**Background**

We make feed drives for machine tools and handling robots and sell them through dealers, who also repair them. Our inverter needs an AC servo motor with a holding brake, to drive one axis directly. Much of the demand comes from refitting machines whose mountings and cables stay in place.

**Goals**

- 3.5 N m continuous at standstill, 10 N m peak, and 940 W at 3000 rpm, from the inverter's 600 V DC link.
- Hold at least 8 N m with all power off. The inverter has 24 V for the brake.
- Return three signals: a three-phase voltage proportional to speed, three rotor-position switching signals (15 V supply), and 2500 pulses per turn (5 V supply). None may come from wearing contacts.
- Carry 600 N radially at the middle of the shaft end together with 200 N axially, for 15,000 hours of bearing life at 3000 rpm.
- Let a dealer change the pulse encoder with hand tools, without disturbing the rotor or the rotor-position timing.

**Constraints**

- Mounting face IEC 60072 FF115: 95 j6 pilot, 3 mm high; four 10 mm holes on a 115 mm circle.
- Shaft end 19 k6 x 40 mm, with a 6 mm key and an M6 centre thread.
- At most 375 mm behind the mounting face, 65 mm below and to each side of the axis, and 125 mm above it. At most 13 kg.
- Existing cables: M23 plugs, six-way for power and twelve-way for signals, arriving from the shaft end; a separate 17-way round plug for the pulses.
- IP64, in air up to 40 °C; no cooling air or water is available.
- 3000 motors a year, at a middle price for industrial drives. Long life and repair count for more than the lowest cost.

# The design

## What the axis asks of the motor

At 3000 rpm, 940 W is 3.0 N m. The 10 N m peak sizes the magnetic circuit and keys; the continuous 3.5 N m sizes the copper and cooling.

The 600 N acts 20 mm ahead of the mounting face. With bearing centres 18 and 194.5 mm behind it, the front bearing carries 600 × 214.5 / 176.5 = 729 N and the rear one 129 N.

## What goes where along the shaft

From the front: bearing, brake, rotor, bearing, tachogenerator, Hall sensors, encoder.

| Choice | Taken | Alternative, and why it loses |
|---|---|---|
| Poles | six | Four need a yoke of 12 mm instead of 8. The core grows to 110 mm and 0.9 kg heavier, most of the mass in hand |
| Brake | in the front neck | Behind the rotor it needs 33 mm of shaft among the feedback parts, and its magnets sit near the Hall sensors |
| Front bearing | 6204 | A 6004 is rated under 10 kN: less than 10,000 h |
| Encoder | own bearings, plug-in coupling | A bearingless kit is shorter, but the dealer would have to set its gap |

The neck must be narrow anyway, to give the mounting bolts room. The brake uses the space inside it.

## Torque from a 58 mm bore

The core is 102 mm outside and 90 mm long, with 18 slots: one per pole and phase. Each slot holds 56 conductors of 0.85 mm wire, and 12 slots carry current at a time. With an estimated 0.65 T in the gap:

- 12 × 56 × 0.65 T × 0.09 m × 0.0285 m = 1.12 N m/A.
- 3.5 N m takes 3.1 A, or 5.5 A/mm²; 10 N m takes 8.9 A.
- Induced voltage at 3000 rpm is 1.12 × 314 ≈ 350 V, which leaves about 250 V of the link to drive current.

Samarium-cobalt tiles 3 mm thick sit under a 0.3 mm glass bandage, with a 0.5 mm running gap. At 3000 rpm the six tiles of one ring (84 g) load the bandage to about 5 MPa.

Straight poles would cog against the slots, so four core rings step the poles by 5° each, covering one 20° slot pitch. Keyways only 5° apart would merge, as each spans about 25°. They are therefore also moved by whole pole pitches, and one ring design serves all four places.

## Keeping the gap even and the heat moving

The housing's bores grow from front to rear: 100, 101.82 and 103 mm. One chucking cuts all three, so the stator and both shields share an axis. Each shield has 0.06 mm of diametral play.

The core is shrunk in with 0.18 mm of interference, which also carries heat to the housing. Aluminium outgrows steel by about 0.0012 mm/K at this diameter, so the grip lasts to about 170 °C, or 110 °C at the loose end of the tolerances. A 6 mm dowel stays in the core's notch.

## Shaft, bearings and brake

The front bearing locates the shaft. Its inner ring lies between a shoulder and a circlip; the brake's spigot clamps its outer ring. The rear bearing floats against a wave washer.

- Front bearing: the wave washer adds 55 N to an outward pull, so 0.56 × 729 + 1.85 × 255 ≈ 880 N equivalent. With a 12.7 kN rating, (12.7 / 0.88)³ = 3000 million turns, or 16,700 h. With the shaft pointing down, the rotor's weight of about 26 N joins the pull: 928 N and 14,200 h, a miss. The order must name a 6204 rated at 13.5 kN, which gives 17,000 h.
- Shaft at the front circlip groove, 19 mm across: 600 N × 31 mm / 673 mm³ = 28 MPa. A notch factor of 3 makes it 84 MPa, against a fatigue strength of about 250 MPa for C45.
- The bought permanent-magnet brake holds 9 N m. Its 3 mm dowel at 28 mm radius carries 321 N, or 45 MPa in shear. The dowel's slot is radial, so the spigot alone centres the brake.

## Three signals, one timing line

The shaft's keyways and flats lie in one line, and flats on the tacho hub set both feedback magnets to it. Three Hall latches 40° apart give 120 electrical degrees. The tacho core and Hall board share a carrier that turns 10° each way for trimming.

The encoder sits behind this on its own flange. That flange has a 105.94 mm spigot in a 106 mm register; the coupling's elastic spider takes the remaining offset.

## Pieces and how they are made

At 3000 a year, dies pay for the complex shapes. The shields are gravity die-cast for sound metal under deep turned seats, with 1.1 mm of machining stock. Thin-walled encoder parts suit pressure die casting.

| Piece | Material | Process |
|---|---|---|
| Front and rear shields | aluminium A356 | gravity die-cast, machined |
| Housing | aluminium 6063-T6 | extruded, sawn, bored |
| Encoder flange, hood | aluminium A380 | die-cast, milled |
| Connector plate | aluminium 5052-H32 | laser-cut, drilled, tapped |
| Stator and tacho laminations | electrical steel M400-50A | stamped, bonded |
| Shaft | steel C45 | turned, milled, ground |
| Rotor core rings | sintered steel | pressed, sintered, bored |
| Balance discs, tacho carrier | aluminium 6061-T6 | turned, drilled; the carrier also milled |
| Seal sleeve | stainless steel 420 | turned, hardened, ground |
| Tacho hub | steel 11SMnPb30 | turned, milled |
| Hall board | FR4 | etched, populated |
| Lead guard | PBT-GF30 V0 | injection moulded |
| Gaskets | FKM; silicone foam | die-cut |

Bearings, brake, encoder, coupling, magnets, connectors, insulation and fasteners are bought.

## Keeping splash out and leads off the shaft

O-rings seal the housing joints and connectors. Flat gaskets seal the plate, encoder flange and hood; metal lands set their squeeze. At the shaft, a sleeve runs with 0.3 mm of radial gap ahead of the sealed bearing. A lip seal would close better but rub and wear at 3000 rpm.

Brake leads run back through a notch in the stator core, in 4 kV sleeves. They join the phase leads through a window in the rear shield. A moulded guard holds the spare length and encloses the coupling. The two M23 connectors are 28 mm apart sideways and staggered by 21 mm, which leaves more room to turn their coupling nuts.

## Building it, and opening it again

1. Wind and impregnate the stator; shrink it into the housing.
2. Build the rotor, magnetise and balance it, then add brake, bearings and front shield.
3. Guide the rotor in. Add the rear shield and tighten four tie rods.
4. Fit and time the feedback parts; tighten the front coupling hub; add the guard.
5. Fit connectors, encoder flange, encoder and hood.

To change the encoder, the dealer removes four hood screws and sets the hood aside on its cable loop. He unplugs the lead, releases three clamps and pulls the encoder out of the coupling, whose rear hub moves to the new encoder. The Hall timing stays untouched.

## Check against the brief

| Target | Verdict |
|---|---|
| 3.5 N m continuous, 940 W at 3000 rpm | To be tested: winding temperature in 40 °C air decides |
| 10 N m peak | To be tested; 8.9 A by calculation |
| Hold 8 N m | Met cold: 9 N m rated, 24 V coil. Not shown hot: the supplier must state the torque at running heat |
| Three signals, no wearing contacts | Met: brushless tachogenerator, 15 V Hall latches, 2500-line 5 V encoder |
| Shaft loads, 15,000 h | Level, met by calculation: over 16,000 h. Shaft down, missed at 14,200 h until the higher-rated bearing is ordered; grease life to be tested |
| Encoder change | Met: every screw takes a hex key |
| FF115 face, shaft end, plugs | Met: 95 j6 x 3 pilot, four 10 mm holes on 115; 19 k6 x 40, 6 mm key, M6; 6, 12 and 17 ways. Pin assignment to be asked of the buyer |
| 375 mm behind the face | Met: 340.3 mm, over the screw heads |
| 65 mm below and beside, 125 mm above | Met: 57.5 and 110 mm |
| 13 kg | Met by estimate: 11.7 kg |
| IP64 | To be tested, above all at the shaft |
| Middle price | Not costed |

These weak spots stay open:

- The shaft gap suits splash, not liquid standing on an upward-pointing shaft. If the buyer mounts any so, they need a lip seal.
- The motor's 10 N m peak can drive through the 9 N m brake, so the inverter must interlock them; the buyer has yet to confirm it.
- Changing the brake means taking off the front shield, seal sleeve and front bearing, and threading new leads through the core. If dealers, still to be asked, can't, the leads need a plug at the brake.
- A loosely fitted core that passes 110 °C at its seat relies on its dowel. If the heat run gets there, the core's ±0.05 mm must be narrowed.

design.py (build123d, millimetres) builds the pieces and their assembly, and ends with product, the parts list, where each made piece names the folder of its shop programs. Its other words: bodies: what moves as one, the first standing still; joins: how the copies of a body hold; joints: a tree, each at 0 in the pose drawn; cables: drawn only; order: each copy with the way it comes from, and how far; show: about six seconds of the product at work; stands: false if it is held, hung or bolted down; mounted: what a wall, door or bench holds; in_place: wound, tied or threaded where it sits; carries: the load of its use; yearly: how many are made in a year; spec: the ratings, loads, sizes and flows of such a product; drives: what moves each axis; tolerances: datums, sizes and fits that matter, by piece. Part 1 of 3:

FILE: design.py
"""Six-pole brushless AC servo motor with holding brake, tachogenerator, Hall sensors and pulse encoder.

Pieces are built about the motor's axis: z runs backward, y is up and x is the near side.
A station (..._AT) is a distance behind the flange face. Turned profiles are lists of (diameter, z).
"""
from functools import cache
from math import copysign, cos, hypot, radians, sin, tan

from build123d import *


# Body
BODY, BODY_R = 115, 21
AXIS_HEIGHT = BODY / 2
HOUSING_AT, REAR_AT = 45.5, 201
HOUSING_L = REAR_AT - HOUSING_AT
TIE_R, TIE_D, TIE_L, TIE_AT = 66, 5, 180, 32.5
STOCK, SHIELD_STOCK = 0.6, 1.1  # on the machined faces of pressure and of gravity die castings
CHAMFER = 0.5
PILOT_PLAY = 0.06
PIN_PRESS = 0.02  # holes for dowels are reamed so much under size
GASKET, GASKET_SET = 1, 0.8  # free and squeezed
FOAM, FOAM_SET = 1.5, 1  # free and squeezed
PITCH = {2.5: 0.45, 3: 0.5, 4: 0.7, 5: 0.8, 6: 1}
CLEAR = {2.5: 2.9, 3: 3.4, 4: 4.5, 5: 5.5}

# Front shield; mounting face IEC 60072 FF115
FLANGE, FLANGE_CORNER_D, FLANGE_T = 104, 140, 7.5
BOLT_CIRCLE, BOLT_HOLE = 115, 10
PILOT_D, PILOT_H = 95, 3
PILOT_BAND = [-0.009, 0.013]  # j6
RECESS_D, RECESS_Z = 88, 7
NOSE_D, NOSE_Z, NOSE_BORE = 39, 1, 25
SPOKES, SPOKE_W = 8, 2.2
BRAKE_SCREW_R, BRAKE_PAD_D, BRAKE_PAD_Z = 27, 12, 4
BRAKE_SEAT_D, BRAKE_SEAT_Z = 9, 5.5
NECK_DIAGONAL, NECK_WALL, NECK_FILLET, NECK_FLARE = 92.5, 4, 3, 3.5
BOLT_SEAT_R = BOLT_CIRCLE / 2 - 9  # the backs of the ears are milled flat to here, for M8 washers
SEAM = 0.6
RIB_W, RIB_Z = 4, 10
FOOT_Z, NUT_SEAT_D, NUT_SEAT_BLEND = 38.5, 122, (116, 0.7)
FRONT_ROOM_D, FRONT_BOSS_D, FRONT_BOSS_Z = 93, 55, 26.8  # the boss ends short of the brake, which clamps the bearing
FRONT_RELIEF_D, FRONT_RELIEF_Z = 34, 9
BRAKE_PIN, BRAKE_PIN_R, BRAKE_PIN_ANGLE = (3, 12), 28, 45  # dowel that takes the brake's torque

# Housing and its spigots
EXTRUDED_BORE, FRONT_REGISTER, REAR_REGISTER = 99, 100, 103
HOUSING_WALL, TIE_PORT = 4, 6
SPIGOT_L, GROOVE_Z, GROOVE_W, GROOVE_DEPTH, CORD = 6.5, 2, 2, 1.2, 1.5

# Stator
STATOR_AT, STATOR_D, STATOR_BORE = 81, 102, 58
SHRINK_FIT = 0.18  # the aluminium housing grips up to 170 C, and up to 110 C at the loose end of the bands
STATOR_BAND, STATOR_SEAT_BAND = [-0.05, 0.05], "JS7"
SHEET, SHEETS, SLOTS = 0.5, 180, 18
STACK = SHEET * SHEETS
STATOR_SLOT = [(28, 1.25, 0), (30, 1.25, 0), (31, 2.75, 0), (43, 4.85, 3.5)]  # radius, half width, corner radius
NOTCH_W, NOTCH_DEPTH = 6.1, 4
STATOR_PIN, STATOR_PIN_AT = (6, 10), STATOR_AT + STACK - 5  # dowel at the mouth of the seat; it clocks the stack on its way in
LINER, LINER_CUFF, LINER_R = 0.25, 3, 30.5
WEDGE_T, WEDGE_R, WEDGE_LAP = 0.35, 31, 3.5
COIL_R = WEDGE_R + WEDGE_LAP + 0.1  # the coil sides are tamped back to here, so that the wedges slide in without scraping the wire
HEAD_ID, HEAD_OD, HEAD_GAP, HEAD_L = 70, 88, 4, 23  # pressed to this size, the heads keep 4 of air or more to core, housing, shields and brake
PTC_D, PTC_L, PTC_R, PTC_ANGLE = 4, 10, (HEAD_ID + HEAD_OD) / 4, 108

# Rotor
AIR_GAP, BANDAGE, MAGNET_T = 0.5, 0.3, 3
POLES, TILES, MAGNET_ARC, MAGNET_L = 6, 4, 54, 22.2
CORE_L, CORE_RIB_W, CORE_RIB_H = STACK / TILES, 2.3, 1
SLOT_PITCH, POLE_PITCH = 360 / SLOTS, 360 / POLES
# Timing: the middle of a north pole of the rotor and of both feedback rings lies over the shaft's keyways and flats.
# Each ring of the core sits on another of its four keyways, which skews the poles by one slot pitch.
CORE_TURNS = [poles * POLE_PITCH + (k - (TILES - 1) / 2) * SLOT_PITCH / TILES for k, poles in enumerate((0, 1, 3, 4))]
CORE_D, CORE_BORE, CORE_PRESS = STATOR_BORE - 2 * (AIR_GAP + BANDAGE + MAGNET_T), 28, 0.04
DISC_D, DISC_T, DISC_HOLES, DISC_HOLE_D, DISC_HOLE_R = CORE_D + 2 * MAGNET_T, 4, 12, 4, 22
DISC_PRESS = 0.09  # a third of it goes at 120 C
DISC_BORE = CORE_BORE + CORE_PRESS - DISC_PRESS

# Shaft; end DIN 748 19 k6 x 40 with key DIN 6885 A and centre DIN 332 M6
END_D, END_L, CENTRE_THREAD, CENTRE_DEPTH = 19, 40, 6, 21
END_OVER, END_BAND = 0.01, [-0.008, 0.005]  # k6: drawn so much over size, and the band about that
KEY_W, KEY_L, KEY_AT, KEY_DEPTH, KEY_ANGLE = 6, 32, -20, 3.5, 20
KEYWAY_W, KEYWAY_PLAY = 5.97, 0.2  # P9, and the play along the key
CORE_KEY_L = 80
FRONT_BEARING, FRONT_BEARING_AT = (20, 47, 14), 11  # bore, outside, width
REAR_BEARING, REAR_BEARING_AT = (17, 40, 12), 188.5
FRONT_CLIP, REAR_CLIP = (19, 25, 1.2), (16.2, 21.5, 1)  # DIN 471: groove, outside, thickness
BEARING_PRESS = 0.01
SLEEVE_D, SLEEVE_L, SLEEVE_PRESS = 24.4, 9.8, 0.03
COLLAR_D, SHOULDER_D = 31, 22
TACHO_SEAT_D, TACHO_SEAT_AT, STUB_D, STUB_AT, TAIL_AT = 12, 212, 6, 244, 252
FLAT_DEPTH, FLAT_L = 0.5, 7.4

# Brake
BRAKE_D, BRAKE_BORE, BRAKE_GAP = 65, 22, 0.25
BRAKE_AT = FRONT_BEARING_AT + FRONT_BEARING[2]
BRAKE_FACE, BRAKE_BODY_L, BRAKE_L, BRAKE_THREAD = 2, 23, 33, 14
BRAKE_KEY_L, BRAKE_KEY_AT = 20, 43
BRAKE_SLOT_L, BRAKE_SLOT_W = 4.5, BRAKE_PIN[0] + PILOT_PLAY  # radial, so that the spigot alone centres the brake and the dowel only takes its torque

# Rear shield
REAR_L, REAR_DRAFT, CORE_DRAFT = 64, 0.7, 1.3
REAR_ROOM, REAR_ROOM_R, WEB_T = 104, 35, 4.5
REAR_HUB_D, REAR_HUB_Z, REAR_SEAT_Z, REAR_HOLE_D = 49, -13, 1, 30
CARRIER_PAD_D, CARRIER_PAD_Z = 68, 7
LEAD_SLOT_R, LEAD_SLOT_W, LEAD_SLOT_ARC = 41, 11, 56
EARTH_X, EARTH_Y, EARTH_Z, EARTH_SEAT_D = 45, 20, 45, 10
TAIL_REGISTER, TAIL_REGISTER_L = 106, 3.5  # centres the encoder flange on the rear bearing
TAPPED_DEPTH = {3: 7.5, 4: 13, 5: 16}  # drilled depth of blind threads

# Connector plate and M23 connectors
PLATE_W, PLATE_L, PLATE_T, PLATE_R = 76, 54, 3, 5
PLATE_AT = REAR_AT + REAR_L - PLATE_L / 2
PLATE_GAP = 0.5  # the plate ends so far before the rear face, so that the encoder flange lands on the shield alone
PLATE_SEAT = 56
PLATE_SCREWS = [(x, y) for y in (17, -20) for x in (30.5, -30.5)]  # across, toward the shaft
CONNECTORS = [(14, 9), (-14, -12)]  # power, signal
POCKET_W, POCKET_L, POCKET_Y, POCKET_R = 55, 47, -1.5, 5.5  # for the gasket
LEAD_HOLE, KEY_HOLE, KEY_HOLE_X, ROOF_DEPTH, PLATE_RIB_Y = 20, 8, 19.5, 7, 50
CONNECTOR_FLANGE, CONNECTOR_PITCH, CONNECTOR_FLANGE_T = 25.5, 19.8, 2.5
CONNECTOR_W, CONNECTOR_H, BARREL_Z, BARREL_L = 23, 31, 19.5, 30
BARREL_D, BARREL_BORE, BARREL_COLLAR_Y = 23, 20, 17  # thread M23 x 1 for the plug's coupling nut, under the cap
TAIL_D, TAIL_HOLE, TAIL_L, TAIL_SEAL = 17, 17.5, 6, 19
CAP_D, CAP_L, CAP_T = 28, 10, 1.5

# Tachogenerator and Hall board
TACHO_AT, TACHO_D, TACHO_BORE, TACHO_SHEETS = 217, 56, 34, 20
TACHO_STACK = SHEET * TACHO_SHEETS
TACHO_SLOT = [(16, 0.75, 0), (17.8, 0.75, 0), (18.5, 1.8, 0), (24.5, 2.8, 2)]
TACHO_HEAD_ID, TACHO_HEAD_OD, TACHO_HEAD_GAP, TACHO_HEAD_L = 36, 49, 1.5, 5.5
TACHO_LINER, TACHO_CUFF, TACHO_LINER_R = 0.2, 1, 18.1
TACHO_PIN, TACHO_NOTCH_W, TACHO_NOTCH_FLOOR = (2, 6), 2.05, 26.6
RING_D, TACHO_RING, HALL_RING, RING_FLAT = 33, (27, 4, 12), (25, 19, 4), 0.7  # rings: bore, z on the hub, length
HUB_COLLAR_D, HUB_NECK_D, HUB_L, HUB_SCREW_Z = 30, 20, 32, 28
GLUE_PLAY = 0.04
CARRIER_AT = REAR_AT + CARRIER_PAD_Z
CARRIER_D, CARRIER_L, CARRIER_BORE = 64, 28, 51
CARRIER_PILOT_D, CARRIER_PILOT_L = 60, 1.8
CARRIER_FOOT_D, CARRIER_FOOT_T, CARRIER_FLAT = 80, 3, 33
CARRIER_SCREW_R, CARRIER_ANGLES, TIMING_ARC, BOARD_THREAD_END = 36, (30, 150, 270), 20, 20.5
BOARD_AT = CARRIER_AT + CARRIER_L
BOARD_D, BOARD_BORE, BOARD_T, BOARD_SCREW_R, BOARD_HOLE = 66, 22, 1.6, 28.75, 3.2
HALL_R, HALL_ANGLES = 15, (230, 270, 310)
FEEDBACK_SOCKET, TACHO_SOCKET = (-21, 3, 9), (21, -3, 4)  # x, y, ways
BOARD_LEAD_HOLE = (19, 13, 12)  # x, y, diameter; the tachogenerator's plug passes it

# Lead guard
GUARD_AT, GUARD_LIFT, GUARD_T, GUARD_FOOT_D, GUARD_DRAFT = BOARD_AT + BOARD_T, 3.5, 1.8, 7, 0.7
GUARD_TUBE_D, GUARD_TUBE_Z, GUARD_L = 25, 0.5, 31.2
EYE_R, EYE_D, EYE_BORE = 45, 13, 8
EYE_ANGLES, EYE_MOUTHS = (48, 132), (2, 1.5)  # for the power leads, for the thermistor's

# Encoder flange and hood
ADAPTER_AT = REAR_AT + REAR_L + GASKET_SET
ADAPTER, ADAPTER_R, ADAPTER_STEP, ADAPTER_L, ADAPTER_WALL = 114, 20, 6, 12.5, 3.5
HOOD_W, HOOD_TOP, HOOD_BOTTOM, HOOD_CORNER = 110, 94, -50, 18
GASKET_BED_D = 126  # the corners outside it land on the rear shield, under the screws
HOOD_AT = ADAPTER_AT + ADAPTER_L + FOAM_SET
HOOD_L, HOOD_UPPER_L, HOOD_STEP_Y, HOOD_WALL = 56, 52, (48, 55), 2.5
HOOD_RIM_L, SHELF_Y, SHELF_T = 12, 89.5, 4
HOOD_SCREWS = [(41.5, 81.5), (-41.5, 81.5), (40.5, -38), (-40.5, -38)]
GRIP_SCREWS = [(14, 66), (-14, 66)]
OUTLET_X, OUTLET_Z, OUTLET_FLANGE, OUTLET_PITCH, OUTLET_D, OUTLET_H = 15, 30, 31, 24, 27, 19
OUTLET_CAP_D, OUTLET_CAP_L = 32, 15.5
OUTLET_RIB_W, OUTLET_RIB_H, OUTLET_THREAD = 6, 7.3, 5.8
STRUT_T, STRUT_GAP, STRUT_IN, STRUT_L, STRUT_FOOT, RIB_DRAFT = 2, 5.8, 4.7, 9.5, 6.5, 0.6
HOOD_BOSS_D, FOOT_FACE_D = 11.5, 16
TONGUE_T, TONGUE_W, TONGUE_L, TONGUE_INSET, TONGUE_LEAD = 3, 3.5, 2.2, 3.65, 15  # they pilot the hood in the encoder flange

# Pulse encoder with a 58 mm synchro flange
ENCODER_D, ENCODER_L, ENCODER_PILOT, ENCODER_PILOT_L, ENCODER_STUB = 58, 42, 50, 3, 10
ENCODER_PAD_D, ENCODER_PAD_Z, CLAMP_R, CLAMP_H = 75, 7, 33, 5.5
ENCODER_AT = ADAPTER_AT + ENCODER_PAD_Z
ENCODER_SOCKET_Y, ENCODER_SOCKET_Z, ENCODER_WAYS = ENCODER_D / 2 - 0.5, 20, 10
COUPLING_AT, COUPLING_D, COUPLING_L, COUPLING_SCREW_Z = 245, 14, 22, 3.5
COUPLING_HUB_L, SPIDER_L, JAW_L, JAW_BORE, JAW_ARC = 7, 6, 7, 7, 45


def polar(r, angle):
    return r * cos(radians(angle)), r * sin(radians(angle))


def ring_of(r, count, start=0, centre=(0, 0)):
    return [(centre[0] + x, centre[1] + y) for x, y in (polar(r, start + k * 360 / count) for k in range(count))]


def square_of(pitch, centre=(0, 0)):
    return [(centre[0] + i * pitch / 2, centre[1] + j * pitch / 2) for i, j in ((1, 1), (-1, 1), (-1, -1), (1, -1))]


def lean(depth, angle):
    return depth * tan(radians(angle))


TIES = ring_of(TIE_R, 4, 45)
BOLT_HOLES = ring_of(BOLT_CIRCLE / 2, 4, 45)
BRAKE_SCREWS, BRAKE_DOWEL = ring_of(BRAKE_SCREW_R, 4), polar(BRAKE_PIN_R, BRAKE_PIN_ANGLE)
CARRIER_SCREWS = [polar(CARRIER_SCREW_R, angle) for angle in CARRIER_ANGLES]
BOARD_SCREWS = ring_of(BOARD_SCREW_R, 3, 90)
CLAMP_SCREWS = ring_of(CLAMP_R, 3, 30)
EYES = [polar(EYE_R, angle) for angle in EYE_ANGLES]
CONNECTOR_SCREWS = [p for centre in CONNECTORS for p in square_of(CONNECTOR_PITCH, centre)]


# Features that several pieces share

def level(z):
    return Plane.XY.offset(z)


def top_plane(y, z, x=0):
    """A level face on top of the motor; its y points toward the shaft end."""
    return Plane((x, y, z), x_dir=(1, 0, 0), z_dir=(0, 1, 0))


def turned(profile, mode=Mode.ADD):
    with BuildSketch(Plane.XZ) as section:
        Polygon(*[(d / 2, z) for d, z in profile], align=None)
    revolve(section.sketch, Axis.Z, mode=mode)


def bored(profile):
    turned([(0, profile[0][1]), *profile, (0, profile[-1][1])], Mode.SUBTRACT)


def tube(bore, outside, z0, z1, mode=Mode.ADD):
    turned([(bore, z0), (outside, z0), (outside, z1), (bore, z1)], mode)


def bush(bore, outside, length, inner=CHAMFER, outer=CHAMFER):
    """A ring with lead-in chamfers inside and outside."""
    profile = [(bore + 2 * inner, 0), (outside - 2 * outer, 0), (outside, outer), (outside, length - outer),
               (outside - 2 * outer, length), (bore + 2 * inner, length), (bore, length - inner), (bore, inner)]
    turned(list(dict.fromkeys(profile)))


def posts(points, d, z0, z1, draft=0, mode=Mode.ADD, plane=Plane.XY):
    """Round bosses from z0 to z1, d across at z1."""
    with BuildSketch(plane.offset(z0) if z1 > z0 else plane.offset(z0).reverse()) as feet:
        with Locations(*[(x, y if z1 > z0 else -y) for x, y in points]):
            Circle(d / 2 + lean(abs(z1 - z0), draft))
    extrude(feet.sketch, abs(z1 - z0), taper=draft, mode=mode)


def holes(points, d, z0, z1, plane=Plane.XY):
    posts(points, d, z0, z1, mode=Mode.SUBTRACT, plane=plane)


def edges_at(shape, z):
    return [e for e in shape.edges() if all(abs((e @ t).Z - z) < 1e-3 for t in (0, 0.3, 1))]


def rounded_outline(corners):
    """A face from corners (x, y, radius)."""
    with BuildSketch() as outline:
        Polygon(*[c[:2] for c in corners], align=None)
        for x, y, r in corners:
            if r:
                fillet(outline.vertices().sort_by_distance((x, y, 0))[0], r)
    face = outline.sketch.face()
    return face if face.normal_at().Z > 0 else -face


def spigot_profile(register, z, way):
    """A shield's spigot with its O-ring groove, from the tip to the shoulder at z."""
    d, root = register - PILOT_PLAY, register - 2 * GROOVE_DEPTH
    steps = [(d - 1, SPIGOT_L), (d, SPIGOT_L - 1), (d, GROOVE_Z + GROOVE_W), (root, GROOVE_Z + GROOVE_W), (root, GROOVE_Z), (d, GROOVE_Z), (d, 0)]
    return [(dia, z + way * along) for dia, along in steps]


def hood_corners(inset=0, radius=2):
    side, top, bottom = HOOD_W / 2 - inset, HOOD_TOP - inset, HOOD_BOTTOM + inset
    corner = HOOD_CORNER - inset * (1 - tan(radians(22.5)))
    half = [(side - corner, bottom), (side, bottom + corner), (side, top - corner), (side - corner, top)]
    return [(x, y, radius) for x, y in half] + [(-x, y, radius) for x, y in reversed(half)]


# Front shield

FRONT_BORE = [(FRONT_BEARING[1] + 1, FRONT_BOSS_Z), (FRONT_BEARING[1], FRONT_BOSS_Z - CHAMFER), (FRONT_BEARING[1], FRONT_BEARING_AT),
              (FRONT_RELIEF_D, FRONT_BEARING_AT), (FRONT_RELIEF_D, FRONT_RELIEF_Z), (NOSE_BORE, FRONT_RELIEF_Z), (NOSE_BORE, 0)]
NUT_SEAT = [(FLANGE_CORNER_D + 10, FOOT_Z), (NUT_SEAT_D, FOOT_Z), (NUT_SEAT_BLEND[0], FOOT_Z - NUT_SEAT_BLEND[1])]
BRAKE_PIN_AT = FRONT_BOSS_Z - 7
PILOT = [(PILOT_D - 1, -PILOT_H), (PILOT_D, CHAMFER - PILOT_H), (PILOT_D, 0)]


@cache
def front_shield_casting():
    mouth = HOUSING_AT + SPIGOT_L + SHIELD_STOCK
    rim = RECESS_D - 2 * lean(NOSE_Z + PILOT_H, 3)
    with BuildPart() as pocket:  # between two spokes
        with BuildSketch(level(NOSE_Z)) as sector:
            apex, spread = SPOKE_W / 2 / sin(radians(180 / SPOKES)), lean(BODY, 180 / SPOKES)
            Polygon((0, apex), (spread, apex + BODY), (-spread, apex + BODY), align=None)
            Circle(rim / 2 - 0.1, mode=Mode.INTERSECT)
            Circle(NOSE_D / 2, mode=Mode.SUBTRACT)
            fillet(sector.vertices(), 1.6)
        extrude(amount=RECESS_Z - NOSE_Z, taper=3)
        fillet(edges_at(pocket, RECESS_Z), 0.8)
    with BuildPart() as room:  # holds the brake
        with BuildSketch(level(mouth).reverse()) as opening:
            Circle(FRONT_ROOM_D / 2)
            Rectangle(NECK_DIAGONAL - 2 * NECK_WALL + 2, NECK_DIAGONAL - 2 * NECK_WALL + 2, rotation=45, mode=Mode.INTERSECT)
            fillet(opening.vertices(), 8)
        extrude(amount=mouth - FRONT_BEARING_AT, taper=1.5)
        fillet(edges_at(room, FRONT_BEARING_AT), 1.5)
    with BuildPart() as casting:
        # flange and octagonal neck
        with BuildSketch(level(-SHIELD_STOCK)) as flange:
            Rectangle(FLANGE, FLANGE)
            Circle(FLANGE_CORNER_D / 2, mode=Mode.INTERSECT)
            fillet(flange.vertices(), 2)
        extrude(amount=FOOT_Z + SHIELD_STOCK)
        for angle in range(45, 360, 90):
            flat, out = NECK_DIAGONAL / 2, FLANGE_CORNER_D / 2 + 1
            scoop = rounded_outline([(out, FLANGE_T + 0.3, 0), (out, HOUSING_AT, 0), (flat + lean(HOUSING_AT - FLANGE_T, NECK_FLARE), HOUSING_AT, 0),
                                     (flat, FLANGE_T + 1.1, NECK_FILLET)])
            extrude(Rot(0, 0, angle) * (Plane.XZ * scoop), FLANGE / 2, both=True, mode=Mode.SUBTRACT)
        # foot, its front face coned for the die's slides
        with BuildPart():
            with BuildSketch(level(FOOT_Z - 3)):
                RectangleRounded(BODY, BODY, BODY_R)
            extrude(amount=HOUSING_AT + SHIELD_STOCK - FOOT_Z + 3)
            bored([(156, FOOT_Z - 4), (156, FOOT_Z - 0.1), (76, FOOT_Z - 0.1 - lean(40, 1.5))])
        fillet([e for e in casting.edges() if all(abs((e @ t).Z - FOOT_Z + 1) < 1 and hypot((e @ t).X, (e @ t).Y) < BODY / 2 - 2 for t in (0, 0.5, 1))], NECK_FILLET)
        # four ribs from the foot, running out on the sides of the neck
        for angle in range(0, 360, 90):
            with BuildPart():
                with BuildSketch(level(RIB_Z).rotated((0, 0, angle))):
                    Polygon((FLANGE / 2 - 1, -RIB_W / 2 - 0.4), (BODY / 2, -RIB_W / 2), (BODY / 2, RIB_W / 2), (FLANGE / 2 - 1, RIB_W / 2 + 0.4), align=None)
                extrude(amount=FOOT_Z - RIB_Z + 1)
                with BuildSketch(Plane.XZ.rotated((0, 0, angle))):
                    Polygon((FLANGE / 2 - 0.1, RIB_Z), (BODY / 2 + 1, RIB_Z), (BODY / 2 + 1, FOOT_Z - 0.6), (BODY / 2, FOOT_Z - 0.6), align=None)
                extrude(amount=RIB_W, both=True, mode=Mode.SUBTRACT)
        # pilot ring and ribbed recess
        posts([(0, 0)], PILOT_D + 2 * SHIELD_STOCK, -SHIELD_STOCK, -PILOT_H - SHIELD_STOCK, 3)
        posts([(0, 0)], rim, -PILOT_H - 2, NOSE_Z, 3, Mode.SUBTRACT)
        with PolarLocations(0, SPOKES):
            add(pocket.part, mode=Mode.SUBTRACT)
        posts(BRAKE_SCREWS, BRAKE_PAD_D, RECESS_Z, BRAKE_PAD_Z, 5)
        # spigot, room and bearing boss
        posts([(0, 0)], FRONT_REGISTER + 2 * SHIELD_STOCK, HOUSING_AT + SHIELD_STOCK, mouth, 2)
        add(room.part, mode=Mode.SUBTRACT)
        with BuildSketch(level(FRONT_BEARING_AT)) as boss:
            Circle(FRONT_BOSS_D / 2 + 0.5)
            with Locations(*BRAKE_SCREWS):
                Circle(5)
            with Locations(BRAKE_DOWEL):
                Circle(4.5)
            fillet([v for v in boss.vertices() if abs(hypot(v.X, v.Y) - FRONT_BOSS_D / 2 - 0.5) < 0.01], 2)
        extrude(amount=FRONT_BOSS_Z + SHIELD_STOCK - FRONT_BEARING_AT, taper=2.5)
        seat = FRONT_BEARING[1] - 2 * SHIELD_STOCK
        bored([(seat, FRONT_BOSS_Z + SHIELD_STOCK), (seat - 2 * lean(FRONT_BOSS_Z - FRONT_BEARING_AT, 2.4), FRONT_BEARING_AT + SHIELD_STOCK),
               (NOSE_BORE - 2 * SHIELD_STOCK, FRONT_BEARING_AT + SHIELD_STOCK), (NOSE_BORE - 2 * SHIELD_STOCK - 2 * lean(FRONT_BEARING_AT, 3), NOSE_Z)])
    return casting.part


def make_front_shield():
    with BuildPart() as shield:
        add(front_shield_casting())
        turned([(0, -PILOT_H), *PILOT, (2 * BODY, 0), (2 * BODY, -2 * PILOT_H), (0, -2 * PILOT_H)], Mode.SUBTRACT)
        tip = HOUSING_AT + SPIGOT_L
        turned([(0, tip), *spigot_profile(FRONT_REGISTER, HOUSING_AT, 1), (2 * BODY, HOUSING_AT), (2 * BODY, tip + 2), (0, tip + 2)], Mode.SUBTRACT)
        bored([(BRAKE_D + 2, FRONT_BOSS_Z + 2), (BRAKE_D + 2, FRONT_BOSS_Z), *FRONT_BORE])
        turned([*NUT_SEAT, (NUT_SEAT[0][0], NUT_SEAT[-1][1])], Mode.SUBTRACT)  # flat seats for the nuts
        with BuildSketch(level(FLANGE_T)):
            with PolarLocations(BOLT_SEAT_R, 4, 45):
                Rectangle(FLANGE / 2, FLANGE / 2, align=(Align.MIN, Align.CENTER))
        extrude(amount=4, mode=Mode.SUBTRACT)
        holes(BOLT_HOLES, BOLT_HOLE, 0, FLANGE_T)
        holes(TIES, CLEAR[TIE_D], FOOT_Z, HOUSING_AT)
        holes(BRAKE_SCREWS, BRAKE_SEAT_D, BRAKE_PAD_Z, BRAKE_SEAT_Z)
        holes(BRAKE_SCREWS, CLEAR[4], BRAKE_SEAT_Z, FRONT_BOSS_Z)
        holes([BRAKE_DOWEL], BRAKE_PIN[0] - PIN_PRESS, FRONT_BOSS_Z, BRAKE_PIN_AT - 1)
        chamfer(shield.faces().filter_by(Plane.XY).filter_by_position(Axis.Z, HOUSING_AT - 0.1, HOUSING_AT + 0.1)[0].outer_wire().edges(), SEAM)
    return shield.part


# Housing

STATOR_Z = STATOR_AT - HOUSING_AT
HOUSING_BORE = [(REAR_REGISTER + 1, HOUSING_L), (REAR_REGISTER, HOUSING_L - 1), (REAR_REGISTER, STATOR_Z + STACK + 3),
                (STATOR_D - SHRINK_FIT, STATOR_Z + STACK + 1), (STATOR_D - SHRINK_FIT, STATOR_Z), (FRONT_REGISTER, STATOR_Z),
                (FRONT_REGISTER, 1), (FRONT_REGISTER + 1, 0)]


def housing_section():
    """The extrusion: a port for the tie rod and two voids in each corner"""
    with BuildSketch() as voids:
        RectangleRounded(BODY - 2 * HOUSING_WALL, BODY - 2 * HOUSING_WALL, BODY_R - HOUSING_WALL)
        Circle(REAR_REGISTER / 2 + HOUSING_WALL, mode=Mode.SUBTRACT)
        with PolarLocations(TIE_R, 4, 45):
            Rectangle(2 * BODY_R, TIE_PORT + 6, mode=Mode.SUBTRACT)
        fillet(voids.vertices(), 1.5)
    with BuildSketch() as section:
        RectangleRounded(BODY, BODY, BODY_R)
        Circle(EXTRUDED_BORE / 2, mode=Mode.SUBTRACT)
        with Locations(*TIES):
            Circle(TIE_PORT / 2, mode=Mode.SUBTRACT)
        add(voids.sketch, mode=Mode.SUBTRACT)
    return section.sketch


def make_housing():
    with BuildPart() as housing:
        extrude(housing_section(), HOUSING_L)
        bored(HOUSING_BORE)
        holes([(0, 0)], STATOR_PIN[0] - PIN_PRESS, -BODY / 2, 0, top_plane(0, STATOR_PIN_AT - HOUSING_AT))
    return housing.part


# Rear shield

REAR_BORE = [(REAR_BEARING[1] + 1, REAR_HUB_Z), (REAR_BEARING[1], REAR_HUB_Z + CHAMFER), (REAR_BEARING[1], REAR_SEAT_Z)]
CARRIER_SEAT = [(CARRIER_PILOT_D + 0.6, CARRIER_PAD_Z), (CARRIER_PILOT_D, CARRIER_PAD_Z - 0.3), (CARRIER_PILOT_D, CARRIER_PAD_Z - 2)]
TAIL_BORE = [(TAIL_REGISTER + 0.6, REAR_L), (TAIL_REGISTER, REAR_L - 0.3), (TAIL_REGISTER, REAR_L - TAIL_REGISTER_L)]
# With the shaft turned to suit, a straight key reaches the set screws of coupling and tacho hub through these
KEY_HOLES = [(KEY_HOLE_X, PLATE_AT - COUPLING_AT - COUPLING_SCREW_Z), (CONNECTORS[0][0], PLATE_AT - TACHO_SEAT_AT - HUB_SCREW_Z)]


def pocket_corners(inset=0):
    return [(i * (POCKET_W / 2 - inset), POCKET_Y + j * (POCKET_L / 2 - inset), max(POCKET_R - inset, 0)) for i, j in square_of(2)]


@cache
def rear_shield_casting():
    mouth = REAR_L + SHIELD_STOCK
    with BuildPart() as room:  # its lower half is round and carries the register; the upper corners take the leads
        with BuildSketch(level(mouth).reverse()):
            with BuildLine():
                half = REAR_ROOM / 2
                CenterArc((0, 0), half, 0, 180)
                FilletPolyline((-half, 0), (-half, -half), (half, -half), (half, 0), radius=REAR_ROOM_R)
            make_face()
        extrude(amount=mouth - WEB_T, taper=CORE_DRAFT)
        fillet(edges_at(room, WEB_T), 1.5)
    with BuildPart() as casting:
        with BuildSketch(level(-SHIELD_STOCK)):
            RectangleRounded(BODY, BODY, BODY_R)
        extrude(amount=REAR_L + 2 * SHIELD_STOCK, taper=REAR_DRAFT)
        add(room.part, mode=Mode.SUBTRACT)
        # spigot and bearing hub
        ring, tip = REAR_REGISTER - 7, -SPIGOT_L - SHIELD_STOCK
        turned([(ring - 1, -SHIELD_STOCK), (ring, tip), (REAR_REGISTER + 2 * SHIELD_STOCK, tip), (REAR_REGISTER + 2 * SHIELD_STOCK + 0.6, -SHIELD_STOCK)])
        posts([(0, 0)], REAR_HUB_D, -SHIELD_STOCK, REAR_HUB_Z - SHIELD_STOCK, 3)
        # pad and bosses for the tacho carrier, rib for the earth screw
        with BuildSketch(level(WEB_T)):
            Circle(CARRIER_PAD_D / 2)
        extrude(amount=CARRIER_PAD_Z + SHIELD_STOCK - WEB_T, taper=5)
        posts(CARRIER_SCREWS, 9, WEB_T, CARRIER_PAD_Z + SHIELD_STOCK, 5)
        with BuildSketch(level(WEB_T - 1)):
            with Locations((EARTH_X + 2, EARTH_Y)):
                SlotCenterToCenter(4, EARTH_SEAT_D + 1)
        extrude(amount=EARTH_Z + SHIELD_STOCK - WEB_T + 1, taper=CORE_DRAFT)
        # ribs that keep the threads of the plate screws blind
        posts([(x, PLATE_RIB_Y) for x, _ in PLATE_SCREWS[:2]], 7.5, WEB_T - 1, REAR_L - 3, CORE_DRAFT)
        seat = REAR_BEARING[1] - 2 * SHIELD_STOCK
        bored([(seat, REAR_HUB_Z - SHIELD_STOCK), (seat - 2 * lean(REAR_SEAT_Z - REAR_HUB_Z, 2.5), REAR_SEAT_Z - SHIELD_STOCK), (REAR_HOLE_D, REAR_SEAT_Z - SHIELD_STOCK),
               (REAR_HOLE_D + 0.8, WEB_T), (CARRIER_PILOT_D - 2 * SHIELD_STOCK - 0.6, WEB_T), (CARRIER_PILOT_D - 2 * SHIELD_STOCK, CARRIER_PAD_Z + SHIELD_STOCK)])
        # window for the winding and brake leads
        with BuildSketch(level(WEB_T).reverse()):
            SlotArc(Edge.make_circle(LEAD_SLOT_R, start_angle=270 - LEAD_SLOT_ARC / 2, end_angle=270 + LEAD_SLOT_ARC / 2), LEAD_SLOT_W + 1)
        extrude(amount=WEB_T + SHIELD_STOCK, taper=5, mode=Mode.SUBTRACT)
    return casting.part


def make_rear_shield():
    seat = top_plane(PLATE_SEAT, PLATE_AT - REAR_AT)
    with BuildPart() as shield:
        add(rear_shield_casting())
        turned([(0, REAR_HUB_Z), (REAR_HUB_D + 10, REAR_HUB_Z), (REAR_HUB_D + 10, -SPIGOT_L), *spigot_profile(REAR_REGISTER, 0, -1),
                (2 * BODY, 0), (2 * BODY, REAR_HUB_Z - 2), (0, REAR_HUB_Z - 2)], Mode.SUBTRACT)
        bored(REAR_BORE)
        bored([(CARRIER_FOOT_D + 4, CARRIER_PAD_Z + 2), (CARRIER_FOOT_D + 4, CARRIER_PAD_Z), *CARRIER_SEAT])
        bored([(2 * BODY, REAR_L + 2), (2 * BODY, REAR_L), *TAIL_BORE])
        holes(TIES, TIE_D, 0, TAPPED_DEPTH[TIE_D])
        holes(TIES, 4, REAR_L, REAR_L - TAPPED_DEPTH[4])
        holes([(EARTH_X, EARTH_Y)], EARTH_SEAT_D, EARTH_Z, REAR_L)  # bare seat for the earth lug
        holes([(EARTH_X, EARTH_Y)], 4, EARTH_Z, EARTH_Z - TAPPED_DEPTH[4])
        holes(CARRIER_SCREWS, 3, -SHIELD_STOCK, CARRIER_PAD_Z)
        # seat of the connector plate
        with BuildSketch(seat):
            with Locations((0, -PLATE_R)):
                RectangleRounded(PLATE_W + 1, PLATE_L + 2 * PLATE_R + 1, PLATE_R + 0.5)
        extrude(amount=3, mode=Mode.SUBTRACT)
        # gasket pocket; every screw of the plate lies outside the sealed holes
        extrude(seat * rounded_outline(pocket_corners()), -FOAM_SET, mode=Mode.SUBTRACT)
        holes(CONNECTORS, LEAD_HOLE, 0, -ROOF_DEPTH, seat)
        holes(KEY_HOLES, KEY_HOLE, 0, -ROOF_DEPTH, seat)
        holes(PLATE_SCREWS, 3, 0, -TAPPED_DEPTH[3], seat)
    return shield.part


# Connector plate and flat gaskets

PLATE_REAR = PLATE_GAP - PLATE_L / 2
PLATE_CORNERS = [(PLATE_W / 2, PLATE_REAR, 1.5), (PLATE_W / 2, PLATE_L / 2, PLATE_R), (-PLATE_W / 2, PLATE_L / 2, PLATE_R), (-PLATE_W / 2, PLATE_REAR, 1.5)]
PLATE_GASKET_CORNERS = pocket_corners(0.3)
COUNTERSINK_D = 6.72  # ISO 10642 M3
SHIELD_GASKET_SIDE, SHIELD_GASKET_R, SHIELD_GASKET_BORE = ADAPTER - 1, REAR_ROOM_R + 7, TAIL_REGISTER + 0.2
SHIELD_GASKET_W = (SHIELD_GASKET_SIDE - SHIELD_GASKET_BORE) / 2
SHIELD_GASKET_CORNERS = [(x, y, SHIELD_GASKET_R) for x, y in square_of(SHIELD_GASKET_SIDE)]
SHIELD_GASKET_OPENING = [(x, y, SHIELD_GASKET_R - SHIELD_GASKET_W) for x, y in square_of(SHIELD_GASKET_BORE)]
HOOD_GASKET_INSETS = (0.2, TONGUE_INSET - 0.15)


def make_connector_plate():
    with BuildPart() as plate:
        extrude(rounded_outline(PLATE_CORNERS), PLATE_T)
        holes(CONNECTORS, TAIL_HOLE, 0, PLATE_T)
        holes(CONNECTOR_SCREWS, 2.5, 0, PLATE_T)
        with Locations(*[(x, y, PLATE_T) for x, y in PLATE_SCREWS]):
            CounterSinkHole(CLEAR[3] / 2, COUNTERSINK_D / 2, counter_sink_angle=90)
    return plate.part


def make_plate_gasket():
    """Closed-cell silicone foam, which the plate squeezes without bowing."""
    with BuildPart() as gasket:
        extrude(rounded_outline(PLATE_GASKET_CORNERS), FOAM)
        holes(CONNECTORS, TAIL_HOLE, 0, FOAM)
    return gasket.part


def make_shield_gasket():
    """A band of even width, with room to bulge between the encoder flange's spigot and its corner lands"""
    with BuildPart() as gasket:
        extrude(rounded_outline(SHIELD_GASKET_CORNERS), GASKET)
        extrude(rounded_outline(SHIELD_GASKET_OPENING), GASKET, mode=Mode.SUBTRACT)
    return gasket.part


def make_hood_gasket():
    """Self-adhesive closed-cell silicone foam; it is laid round the hood's tongues and sticks to its rim."""
    with BuildPart() as gasket:
        extrude(rounded_outline(hood_corners(HOOD_GASKET_INSETS[0])), FOAM)
        extrude(rounded_outline(hood_corners(HOOD_GASKET_INSETS[1])), FOAM, mode=Mode.SUBTRACT)
    return gasket.part


# Encoder flange and hood

ADAPTER_SPIGOT_D, ADAPTER_SPIGOT_L = TAIL_REGISTER - PILOT_PLAY, TAIL_REGISTER_L + GASKET_SET - 0.2
HOOD_THREAD_DEPTH = 10.5


@cache
def encoder_flange_casting():
    face, back, inside = -GASKET_SET - STOCK, ADAPTER_L + STOCK, ADAPTER - 2 * ADAPTER_WALL
    with BuildPart() as pocket:
        extrude(level(back) * rounded_outline(hood_corners(ADAPTER_WALL, 3)), back - ADAPTER_STEP, dir=(0, 0, -1), taper=3)
        with BuildPart(mode=Mode.SUBTRACT):  # the wall that stands above the body
            posts([(0, 0)], 2 * BODY, ADAPTER_STEP, ADAPTER_STEP + ADAPTER_WALL)
            with BuildSketch(level(ADAPTER_STEP + ADAPTER_WALL).reverse()):
                RectangleRounded(inside, inside, 12)
            extrude(amount=ADAPTER_WALL, taper=4, mode=Mode.SUBTRACT)
        posts(HOOD_SCREWS, HOOD_BOSS_D, ADAPTER_STEP, back, 3, Mode.SUBTRACT)
    with BuildPart() as casting:
        with BuildSketch(level(ADAPTER_STEP).reverse()):
            RectangleRounded(ADAPTER, ADAPTER, ADAPTER_R)
        extrude(amount=ADAPTER_STEP - face, taper=2)
        extrude(level(ADAPTER_STEP) * rounded_outline(hood_corners()), back - ADAPTER_STEP, taper=2)
        add(pocket.part, mode=Mode.SUBTRACT)
        # screw bosses, encoder pad and spigot
        posts(GRIP_SCREWS, 9, ADAPTER_STEP, back, 3)
        posts(HOOD_SCREWS[2:], 2.5, back, back - 7, 2.5, Mode.SUBTRACT)
        posts([(0, 0)], ENCODER_PAD_D, ADAPTER_STEP, ENCODER_PAD_Z + STOCK, 5)
        tip, floor = -ADAPTER_SPIGOT_L - STOCK, ADAPTER_STEP - ADAPTER_WALL - 0.5
        posts([(0, 0)], TAIL_REGISTER + 2 * STOCK, face, tip, 3)
        bored([(TAIL_REGISTER - 7, tip), (TAIL_REGISTER - 8, floor), (ENCODER_PILOT - STOCK, floor), (ENCODER_PILOT - STOCK - 0.8, ENCODER_PAD_Z + STOCK)])
    return casting.part


def make_encoder_flange():
    with BuildPart() as flange:
        add(encoder_flange_casting())
        tip = -ADAPTER_SPIGOT_L
        turned([(0, tip), (ADAPTER_SPIGOT_D - 1, tip), (ADAPTER_SPIGOT_D, tip + CHAMFER), (ADAPTER_SPIGOT_D, 0), (GASKET_BED_D, 0),
                (GASKET_BED_D, -GASKET_SET), (2 * BODY, -GASKET_SET), (2 * BODY, tip - 2), (0, tip - 2)], Mode.SUBTRACT)
        bored([(2 * BODY, ADAPTER_L + 2), (2 * BODY, ADAPTER_L), (ENCODER_PAD_D + 4, ADAPTER_L), (ENCODER_PAD_D + 4, ENCODER_PAD_Z),
               (ENCODER_PILOT + 1, ENCODER_PAD_Z), (ENCODER_PILOT, ENCODER_PAD_Z - CHAMFER), (ENCODER_PILOT, 0)])
        holes(TIES, CLEAR[4], -GASKET_SET, ADAPTER_STEP)
        holes(HOOD_SCREWS + GRIP_SCREWS, 4, ADAPTER_L, ADAPTER_L - HOOD_THREAD_DEPTH)
        holes(CLAMP_SCREWS, 3, 0, ENCODER_PAD_Z)
    return flange.part


def hood_body(wall):
    """The hood's outside, or with a wall the room inside it."""
    shelf = SHELF_Y - SHELF_T if wall else SHELF_Y + 0.3
    draft, rim = (CORE_DRAFT if wall else REAR_DRAFT), HOOD_RIM_L - wall
    with BuildPart() as body:
        extrude(level(-STOCK) * rounded_outline(hood_corners(wall, 3 if wall else 2.5)), HOOD_L + STOCK - wall, taper=draft)
        with BuildSketch(Plane.YZ):
            Polygon((HOOD_TOP + 1, rim), (HOOD_TOP + 1, HOOD_L), (HOOD_STEP_Y[0] - wall, HOOD_L + 1), (HOOD_STEP_Y[0] - wall / 2, HOOD_L - wall),
                    (HOOD_STEP_Y[1] - wall / 2, HOOD_UPPER_L - wall), (shelf, HOOD_UPPER_L - wall), (shelf + lean(HOOD_UPPER_L - HOOD_RIM_L, draft), rim + 1), align=None)
        extrude(amount=HOOD_W, both=True, mode=Mode.SUBTRACT)
        backs = [f for f in body.faces() if f.normal_at().Z > 0.5 and f.center().Z > HOOD_L / 2]
        fillet([e for f in backs for e in f.edges() if sum(e in g.edges() for g in backs) == 1], 1.2)
    return body.part


SHELF_Z = HOOD_RIM_L + 1.5
TONGUES = [*[Pos(side * HOOD_W / 2, y) * Rot(0, 0, 90 + 90 * side) for side in (1, -1) for y in (-15, 60)],  # on the outline; x points inward
           *[Pos(x, y) * Rot(0, 0, -copysign(90, y)) for x in (20, -20) for y in (HOOD_BOTTOM, HOOD_TOP)]]


def hood_length(y):
    return HOOD_UPPER_L if y > HOOD_STEP_Y[1] else HOOD_L


def strut_pair(x, y, length):
    """The section of the two struts beside the screw at x, y; they point to the hood's corner."""
    with BuildSketch() as pair:
        with Locations(Pos(x, y) * Rot(0, 0, copysign(90 - copysign(45, x), y)) * Pos(length / 2 - STRUT_IN, 0)):
            with GridLocations(0, STRUT_GAP + STRUT_T, 1, 2):
                RectangleRounded(length, STRUT_T, 0.5)
    return pair.sketch


def tongue_sections(inset):
    """The ribs behind the hood's tongues, from so far inside its outline."""
    with BuildSketch() as sections:
        with Locations(*[place * Pos(inset, 0) for place in TONGUES]):
            RectangleRounded(TONGUE_INSET + TONGUE_W - inset, TONGUE_T, 0.8, align=(Align.MIN, Align.CENTER))
    return sections.sketch


@cache
def hood_casting():
    with BuildPart() as room:
        add(hood_body(HOOD_WALL))
        # struts carry the screws' load; webs join the topmost ones to the roof
        for x, y in HOOD_SCREWS:
            extrude(level(-STOCK) * strut_pair(x, y, STRUT_L), hood_length(y), taper=-RIB_DRAFT, mode=Mode.SUBTRACT)
        extrude(level(-STOCK) * tongue_sections(1), HOOD_L, taper=-RIB_DRAFT, mode=Mode.SUBTRACT)
        with BuildSketch(level(-STOCK)):
            with Locations((HOOD_SCREWS[0][0] - 5.3, HOOD_SCREWS[0][1] + 1.2)):
                Polygon((0, 0), (11, 11), (0, 11), align=None)
            mirror(about=Plane.YZ)
        extrude(amount=HOOD_UPPER_L, dir=(0, 0, 1), taper=-RIB_DRAFT, mode=Mode.SUBTRACT)
        # ribs keep the threads of the connector screws blind
        with BuildSketch(level(SHELF_Z)):
            with Locations((OUTLET_X, SHELF_Y - OUTLET_RIB_H)):
                with GridLocations(OUTLET_PITCH, 0, 2, 1):
                    RectangleRounded(OUTLET_RIB_W, OUTLET_RIB_H, 1.5, align=(Align.CENTER, Align.MIN))
        extrude(amount=HOOD_UPPER_L - SHELF_Z, taper=-RIB_DRAFT, mode=Mode.SUBTRACT)
    with BuildPart() as casting:
        add(hood_body(0))
        add(room.part, mode=Mode.SUBTRACT)
        # the struts' feet land on the encoder flange and set the squeeze of the gasket
        for x, y in HOOD_SCREWS:
            extrude(level(-STOCK) * strut_pair(x, y, STRUT_FOOT), -FOAM_SET)
        extrude(tongue_sections(TONGUE_INSET), -FOAM_SET)
        extrude([-face for face in (level(-FOAM_SET) * tongue_sections(TONGUE_INSET)).faces()], TONGUE_L, taper=TONGUE_LEAD)
    return casting.part


def make_hood():
    shelf = top_plane(SHELF_Y, OUTLET_Z, OUTLET_X)
    with BuildPart() as hood:
        add(hood_casting())
        with BuildSketch():  # the rim and the feet are milled flat
            add(rounded_outline(hood_corners(-1)))
            add(rounded_outline(hood_corners(TONGUE_INSET)), mode=Mode.SUBTRACT)
        extrude(amount=-STOCK, mode=Mode.SUBTRACT)
        holes(HOOD_SCREWS, FOOT_FACE_D, -FOAM_SET - STOCK, -FOAM_SET)
        with Locations((0, SHELF_Y, SHELF_Z)):
            Box(HOOD_W, 5, HOOD_L, align=(Align.CENTER, Align.MIN, Align.MIN), mode=Mode.SUBTRACT)
        holes([(0, 0)], TAIL_HOLE, 0, -SHELF_T - 1, shelf)
        holes(square_of(OUTLET_PITCH), 3, 0, -OUTLET_THREAD, shelf)
        holes(HOOD_SCREWS, CLEAR[4], HOOD_L, HOOD_L / 2)
    return hood.part


# Stator and tachogenerator cores

def slot_corners(slot, angle=0):
    corners = [(x, -y, r) for x, y, r in slot] + list(reversed(slot))
    c, s = polar(1, angle)
    return [(x * c - y * s, x * s + y * c, r) for x, y, r in corners]


NOTCH_FLOOR = STATOR_D / 2 - NOTCH_DEPTH
NOTCHES = [[(x, y, 0.6) for x, y in square_of(NOTCH_W, (0, side * (NOTCH_FLOOR + NOTCH_W / 2)))] for side in (1, -1)]
TACHO_NOTCHES = [[(x, y, 0.3) for x, y in square_of(TACHO_NOTCH_W, (0, TACHO_NOTCH_FLOOR + TACHO_NOTCH_W / 2))]]


def lamination(outside, bore, slot, notches):
    with BuildPart() as sheet:
        with BuildSketch():
            Circle(outside / 2)
            Circle(bore / 2, mode=Mode.SUBTRACT)
            punch = rounded_outline(slot_corners(slot))
            with PolarLocations(0, SLOTS):
                add(punch, mode=Mode.SUBTRACT)
            for notch in notches:
                add(rounded_outline(notch), mode=Mode.SUBTRACT)
        extrude(amount=SHEET)
    return sheet.part


def make_stator_lamination():
    """The upper notch is the way for the brake leads; the lower one slides over the dowel."""
    return lamination(STATOR_D, STATOR_BORE, STATOR_SLOT, NOTCHES)


def make_tacho_lamination():
    """Its notch slides over the carrier's dowel, which sets a tooth in line with each Hall latch."""
    return lamination(TACHO_D - GLUE_PLAY, TACHO_BORE, TACHO_SLOT, TACHO_NOTCHES)


def slot_room(slot, inset, r0, r1):
    """The part of a slot between two radii, less an inset all round."""
    with BuildSketch() as room:
        add(rounded_outline(slot_corners(slot)))
        if inset:
            offset(amount=-inset, kind=Kind.INTERSECTION)
        with Locations(((r0 + r1) / 2, 0)):
            Rectangle(r1 - r0, r1, mode=Mode.INTERSECT)
    return room.sketch


def liner_of(slot, thickness, r0, length):
    with BuildPart() as liner:
        extrude(slot_room(slot, 0, r0, STATOR_D / 2), length)
        extrude(slot_room(slot, thickness, r0, STATOR_D / 2), length, mode=Mode.SUBTRACT)
    return liner.part


def make_slot_liner():
    return liner_of(STATOR_SLOT, LINER, LINER_R, STACK + 2 * LINER_CUFF)


def make_tacho_liner():
    return liner_of(TACHO_SLOT, TACHO_LINER, TACHO_LINER_R, TACHO_STACK + 2 * TACHO_CUFF)


def wedge_section():
    """A U that closes the slot; its legs lap inside the liner."""
    outside, inside = (slot_room(STATOR_SLOT, LINER + t, WEDGE_R + t, WEDGE_R + WEDGE_LAP) for t in (0, WEDGE_T))
    return outside - inside


def make_slot_wedge():
    with BuildPart() as wedge:
        extrude(wedge_section(), STACK + 2 * LINER_CUFF)
    return wedge.part

def winding(bar, stack, bore, outside, gap, head, radius):
    """Coil sides in every slot, joined by a laced head at each end."""
    with BuildPart() as coils:
        with BuildSketch(level(-gap - radius)):
            with PolarLocations(0, SLOTS):
                add(bar)
        extrude(amount=stack + 2 * (gap + radius))
        with BuildSketch(Plane.XZ):
            with Locations(*[((bore + outside) / 4, z) for z in (-(gap + head) / 2, stack + (gap + head) / 2)]):
                RectangleRounded((outside - bore) / 2, head - gap, radius)
        revolve(axis=Axis.Z)
    return coils.part


def make_stator_winding():
    """Star of 3 x 3 coils, 56 turns of 0.85 mm each: 1.12 Nm/A, 353 V at 3000 rpm."""
    bar = slot_room(STATOR_SLOT, LINER, COIL_R, STATOR_D / 2)
    with BuildPart() as coils:
        add(winding(bar, STACK, HEAD_ID, HEAD_OD, HEAD_GAP, HEAD_L, 3))
        holes([polar(PTC_R, PTC_ANGLE)], PTC_D + GLUE_PLAY, STACK + HEAD_L, STACK + HEAD_L - PTC_L)
    return coils.part


def make_tacho_winding():
    bar = slot_room(TACHO_SLOT, TACHO_LINER, TACHO_LINER_R + 0.8, TACHO_D / 2)
    return winding(bar, TACHO_STACK, TACHO_HEAD_ID, TACHO_HEAD_OD, TACHO_HEAD_GAP, TACHO_HEAD_L, 1.5)


def make_thermistor():
    with BuildPart() as bead:
        posts([(0, 0)], PTC_D, 0, PTC_L + 1)
    return bead.part


# Rotor

COLLAR_AT, CORE_SEAT_AT = BRAKE_AT + BRAKE_L, STATOR_AT - DISC_T
REAR_CLIP_AT = REAR_BEARING_AT + REAR_BEARING[2]
SHAFT_FRONT = [(END_D + END_OVER, -END_L), (FRONT_BEARING[0] + BEARING_PRESS, 0), (BRAKE_BORE, BRAKE_AT), (COLLAR_D, COLLAR_AT)]  # each step and where it begins
SHAFT_REAR = [(STUB_D - 0.02, TAIL_AT), (TACHO_SEAT_D - 0.03, STUB_AT), (REAR_BEARING[0] + BEARING_PRESS, TACHO_SEAT_AT), (SHOULDER_D, REAR_BEARING_AT),
              (CORE_BORE + CORE_PRESS, STATOR_AT + STACK + DISC_T + 1), (COLLAR_D, CORE_SEAT_AT)]
CLIP_GROOVES = [(FRONT_CLIP[0], FRONT_BEARING_AT - FRONT_CLIP[2] - 0.1, FRONT_BEARING_AT), (REAR_CLIP[0], REAR_CLIP_AT, REAR_CLIP_AT + REAR_CLIP[2] + 0.1)]
KEYWAYS = [(END_D / 2 - KEY_DEPTH, KEY_AT, KEY_L), (BRAKE_BORE / 2 - KEY_DEPTH, BRAKE_KEY_AT, BRAKE_KEY_L),
           (CORE_BORE / 2 - KEY_DEPTH, STATOR_AT + STACK / 2, CORE_KEY_L)]  # floor, station, length of the key
FLATS = [(TACHO_SEAT_D / 2 - FLAT_DEPTH, TACHO_SEAT_AT + HUB_SCREW_Z), (STUB_D / 2 - FLAT_DEPTH, COUPLING_AT + COUPLING_SCREW_Z)]
STEP_CHAMFER, CENTRE_CONE_D, TAIL_CONE_D = 0.3, 8.5, 2.5


def stepped(steps, way, edge=STEP_CHAMFER):
    """The outline of a shaft from one end up to its collar, with a lead-in on each step."""
    profile = []
    for k, (d, z) in enumerate(steps):
        profile += [(steps[k - 1][0], z)] * (k > 0) + [(d - 2 * edge, z), (d, z + way * edge)]
    return profile


def make_shaft():
    with BuildPart() as shaft:
        turned([(0, -END_L), *stepped(SHAFT_FRONT, 1), *reversed(stepped(SHAFT_REAR, -1)), (0, TAIL_AT)])
        cone = (CENTRE_CONE_D - CENTRE_THREAD) / 2 / tan(radians(30))
        bored([(CENTRE_CONE_D, -END_L), (CENTRE_THREAD, cone - END_L), (CENTRE_THREAD, CENTRE_DEPTH - END_L)])
        turned([(0, TAIL_AT), (TAIL_CONE_D, TAIL_AT), (0, TAIL_AT - lean(TAIL_CONE_D / 2, 60))], Mode.SUBTRACT)
        for d, z0, z1 in CLIP_GROOVES:
            tube(d, COLLAR_D, z0, z1, Mode.SUBTRACT)
        for floor, z, length in KEYWAYS:
            with BuildSketch(top_plane(floor, z)):
                SlotOverall(length + KEYWAY_PLAY, KEYWAY_W, rotation=90)
            extrude(amount=KEY_W, mode=Mode.SUBTRACT)
        for floor, z in FLATS:
            with BuildSketch(top_plane(floor, z)):
                Rectangle(TACHO_SEAT_D, FLAT_L)
            extrude(amount=2, mode=Mode.SUBTRACT)
    return shaft.part


def core_section(bore):
    """Six ribs that space the magnets, and a keyway for each place in the stack."""
    with BuildSketch() as section:
        Circle(CORE_D / 2)
        with PolarLocations(CORE_D / 2, POLES):
            RectangleRounded(2 * CORE_RIB_H, CORE_RIB_W, 0.4)
        Circle(bore / 2, mode=Mode.SUBTRACT)
        for turn in CORE_TURNS:
            RectangleRounded(KEY_W + 0.08, KEYWAYS[2][0] + KEY_W + 0.3, 0.3, -turn, (Align.CENTER, Align.MIN), Mode.SUBTRACT)
    return section.sketch


def make_rotor_core():
    """One of four rings of sintered soft iron."""
    with BuildPart() as core:
        extrude(core_section(CORE_BORE), CORE_L)
        mouth = CORE_BORE + 2 * CHAMFER
        bored([(mouth, 0), (mouth - 2, 1), (mouth - 2, CORE_L - 1), (mouth, CORE_L)])
    return core.part


def make_balance_disc():
    with BuildPart() as disc:
        bush(DISC_BORE, DISC_D, DISC_T, outer=STEP_CHAMFER)
        holes(ring_of(DISC_HOLE_R, DISC_HOLES), DISC_HOLE_D, 0, DISC_T)
    return disc.part


SLEEVE_BORE = FRONT_BEARING[0] - SLEEVE_PRESS


def make_seal_sleeve():
    with BuildPart() as sleeve:
        bush(SLEEVE_BORE, SLEEVE_D, SLEEVE_L, STEP_CHAMFER, STEP_CHAMFER)
    return sleeve.part


def make_magnet():
    with BuildPart() as tile:
        with BuildSketch(Plane.XZ):
            with Locations((CORE_D / 2, 0)):
                Rectangle(MAGNET_T, MAGNET_L, align=(Align.MIN, Align.MIN))
        revolve(axis=Axis.Z, revolution_arc=MAGNET_ARC)
    return tile.part


def plain_ring(bore, outside, length):
    with BuildPart() as ring:
        tube(bore, outside, 0, length)
    return ring.part


def make_bandage():
    """Wound over the magnets and both balance discs."""
    return plain_ring(DISC_D, DISC_D + 2 * BANDAGE, STACK + 2 * DISC_T)


def make_key(length):
    with BuildPart() as key:
        with BuildSketch():
            SlotOverall(length, KEY_W, rotation=90)
        extrude(amount=KEY_W)
        chamfer(edges_at(key, 0) + edges_at(key, KEY_W), 0.3)
    return key.part


# Feedback unit

HUB_OUTSIDE = [(HUB_NECK_D - 1, HUB_L), (HUB_NECK_D, HUB_L - CHAMFER), (HUB_NECK_D, sum(HALL_RING[1:])),
               *stepped([(HALL_RING[0] - GLUE_PLAY, sum(HALL_RING[1:])), (TACHO_RING[0] - GLUE_PLAY, HALL_RING[1]), (HUB_COLLAR_D, TACHO_RING[1])], -1), (HUB_COLLAR_D, 0)]
HUB_FLATS = [((bore - GLUE_PLAY) / 2 - RING_FLAT, z) for bore, z, _ in (TACHO_RING, HALL_RING)]  # floor, and where it begins
TACHO_STOP, TACHO_PIN_AT = TACHO_AT + TACHO_STACK - CARRIER_AT, TACHO_AT + 2
CARRIER_PILOT = [(CARRIER_PILOT_D - PILOT_PLAY - 0.6, -CARRIER_PILOT_L), (CARRIER_PILOT_D - PILOT_PLAY, 0.3 - CARRIER_PILOT_L),
                 (CARRIER_PILOT_D - PILOT_PLAY, 0), (CARRIER_FOOT_D, 0), (CARRIER_FOOT_D, CARRIER_FOOT_T)]
CARRIER_BARREL = [(CARRIER_D - 1, CARRIER_L), (CARRIER_D, CARRIER_L - CHAMFER), (CARRIER_D, CARRIER_FOOT_T)]
CARRIER_INSIDE = [(TACHO_D + 1, -CARRIER_PILOT_L), (TACHO_D, CHAMFER - CARRIER_PILOT_L), (TACHO_D, TACHO_STOP), (CARRIER_BORE, TACHO_STOP), (CARRIER_BORE, CARRIER_L)]


def make_tacho_hub():
    with BuildPart() as hub:
        turned([*HUB_OUTSIDE, (TACHO_SEAT_D + 1, 0), (TACHO_SEAT_D, CHAMFER), (TACHO_SEAT_D, HUB_L)])
        holes([(0, 0)], 4, 0, HUB_NECK_D, top_plane(0, HUB_SCREW_Z))
        with Locations(*[(0, floor, z) for floor, z in HUB_FLATS]):
            Box(HUB_COLLAR_D, 2, HUB_L, align=(Align.CENTER, Align.MIN, Align.MIN), mode=Mode.SUBTRACT)
    return hub.part


def make_magnet_ring(size):
    """The flat in its bore lies under the middle of a north pole."""
    bore, _, length = size
    with BuildPart() as ring:
        with BuildSketch():
            Circle(RING_D / 2)
            Circle(bore / 2, mode=Mode.SUBTRACT)
            with Locations((0, bore / 2)):
                Rectangle(bore / 2, 2 * RING_FLAT)
        extrude(amount=length)
    return ring.part
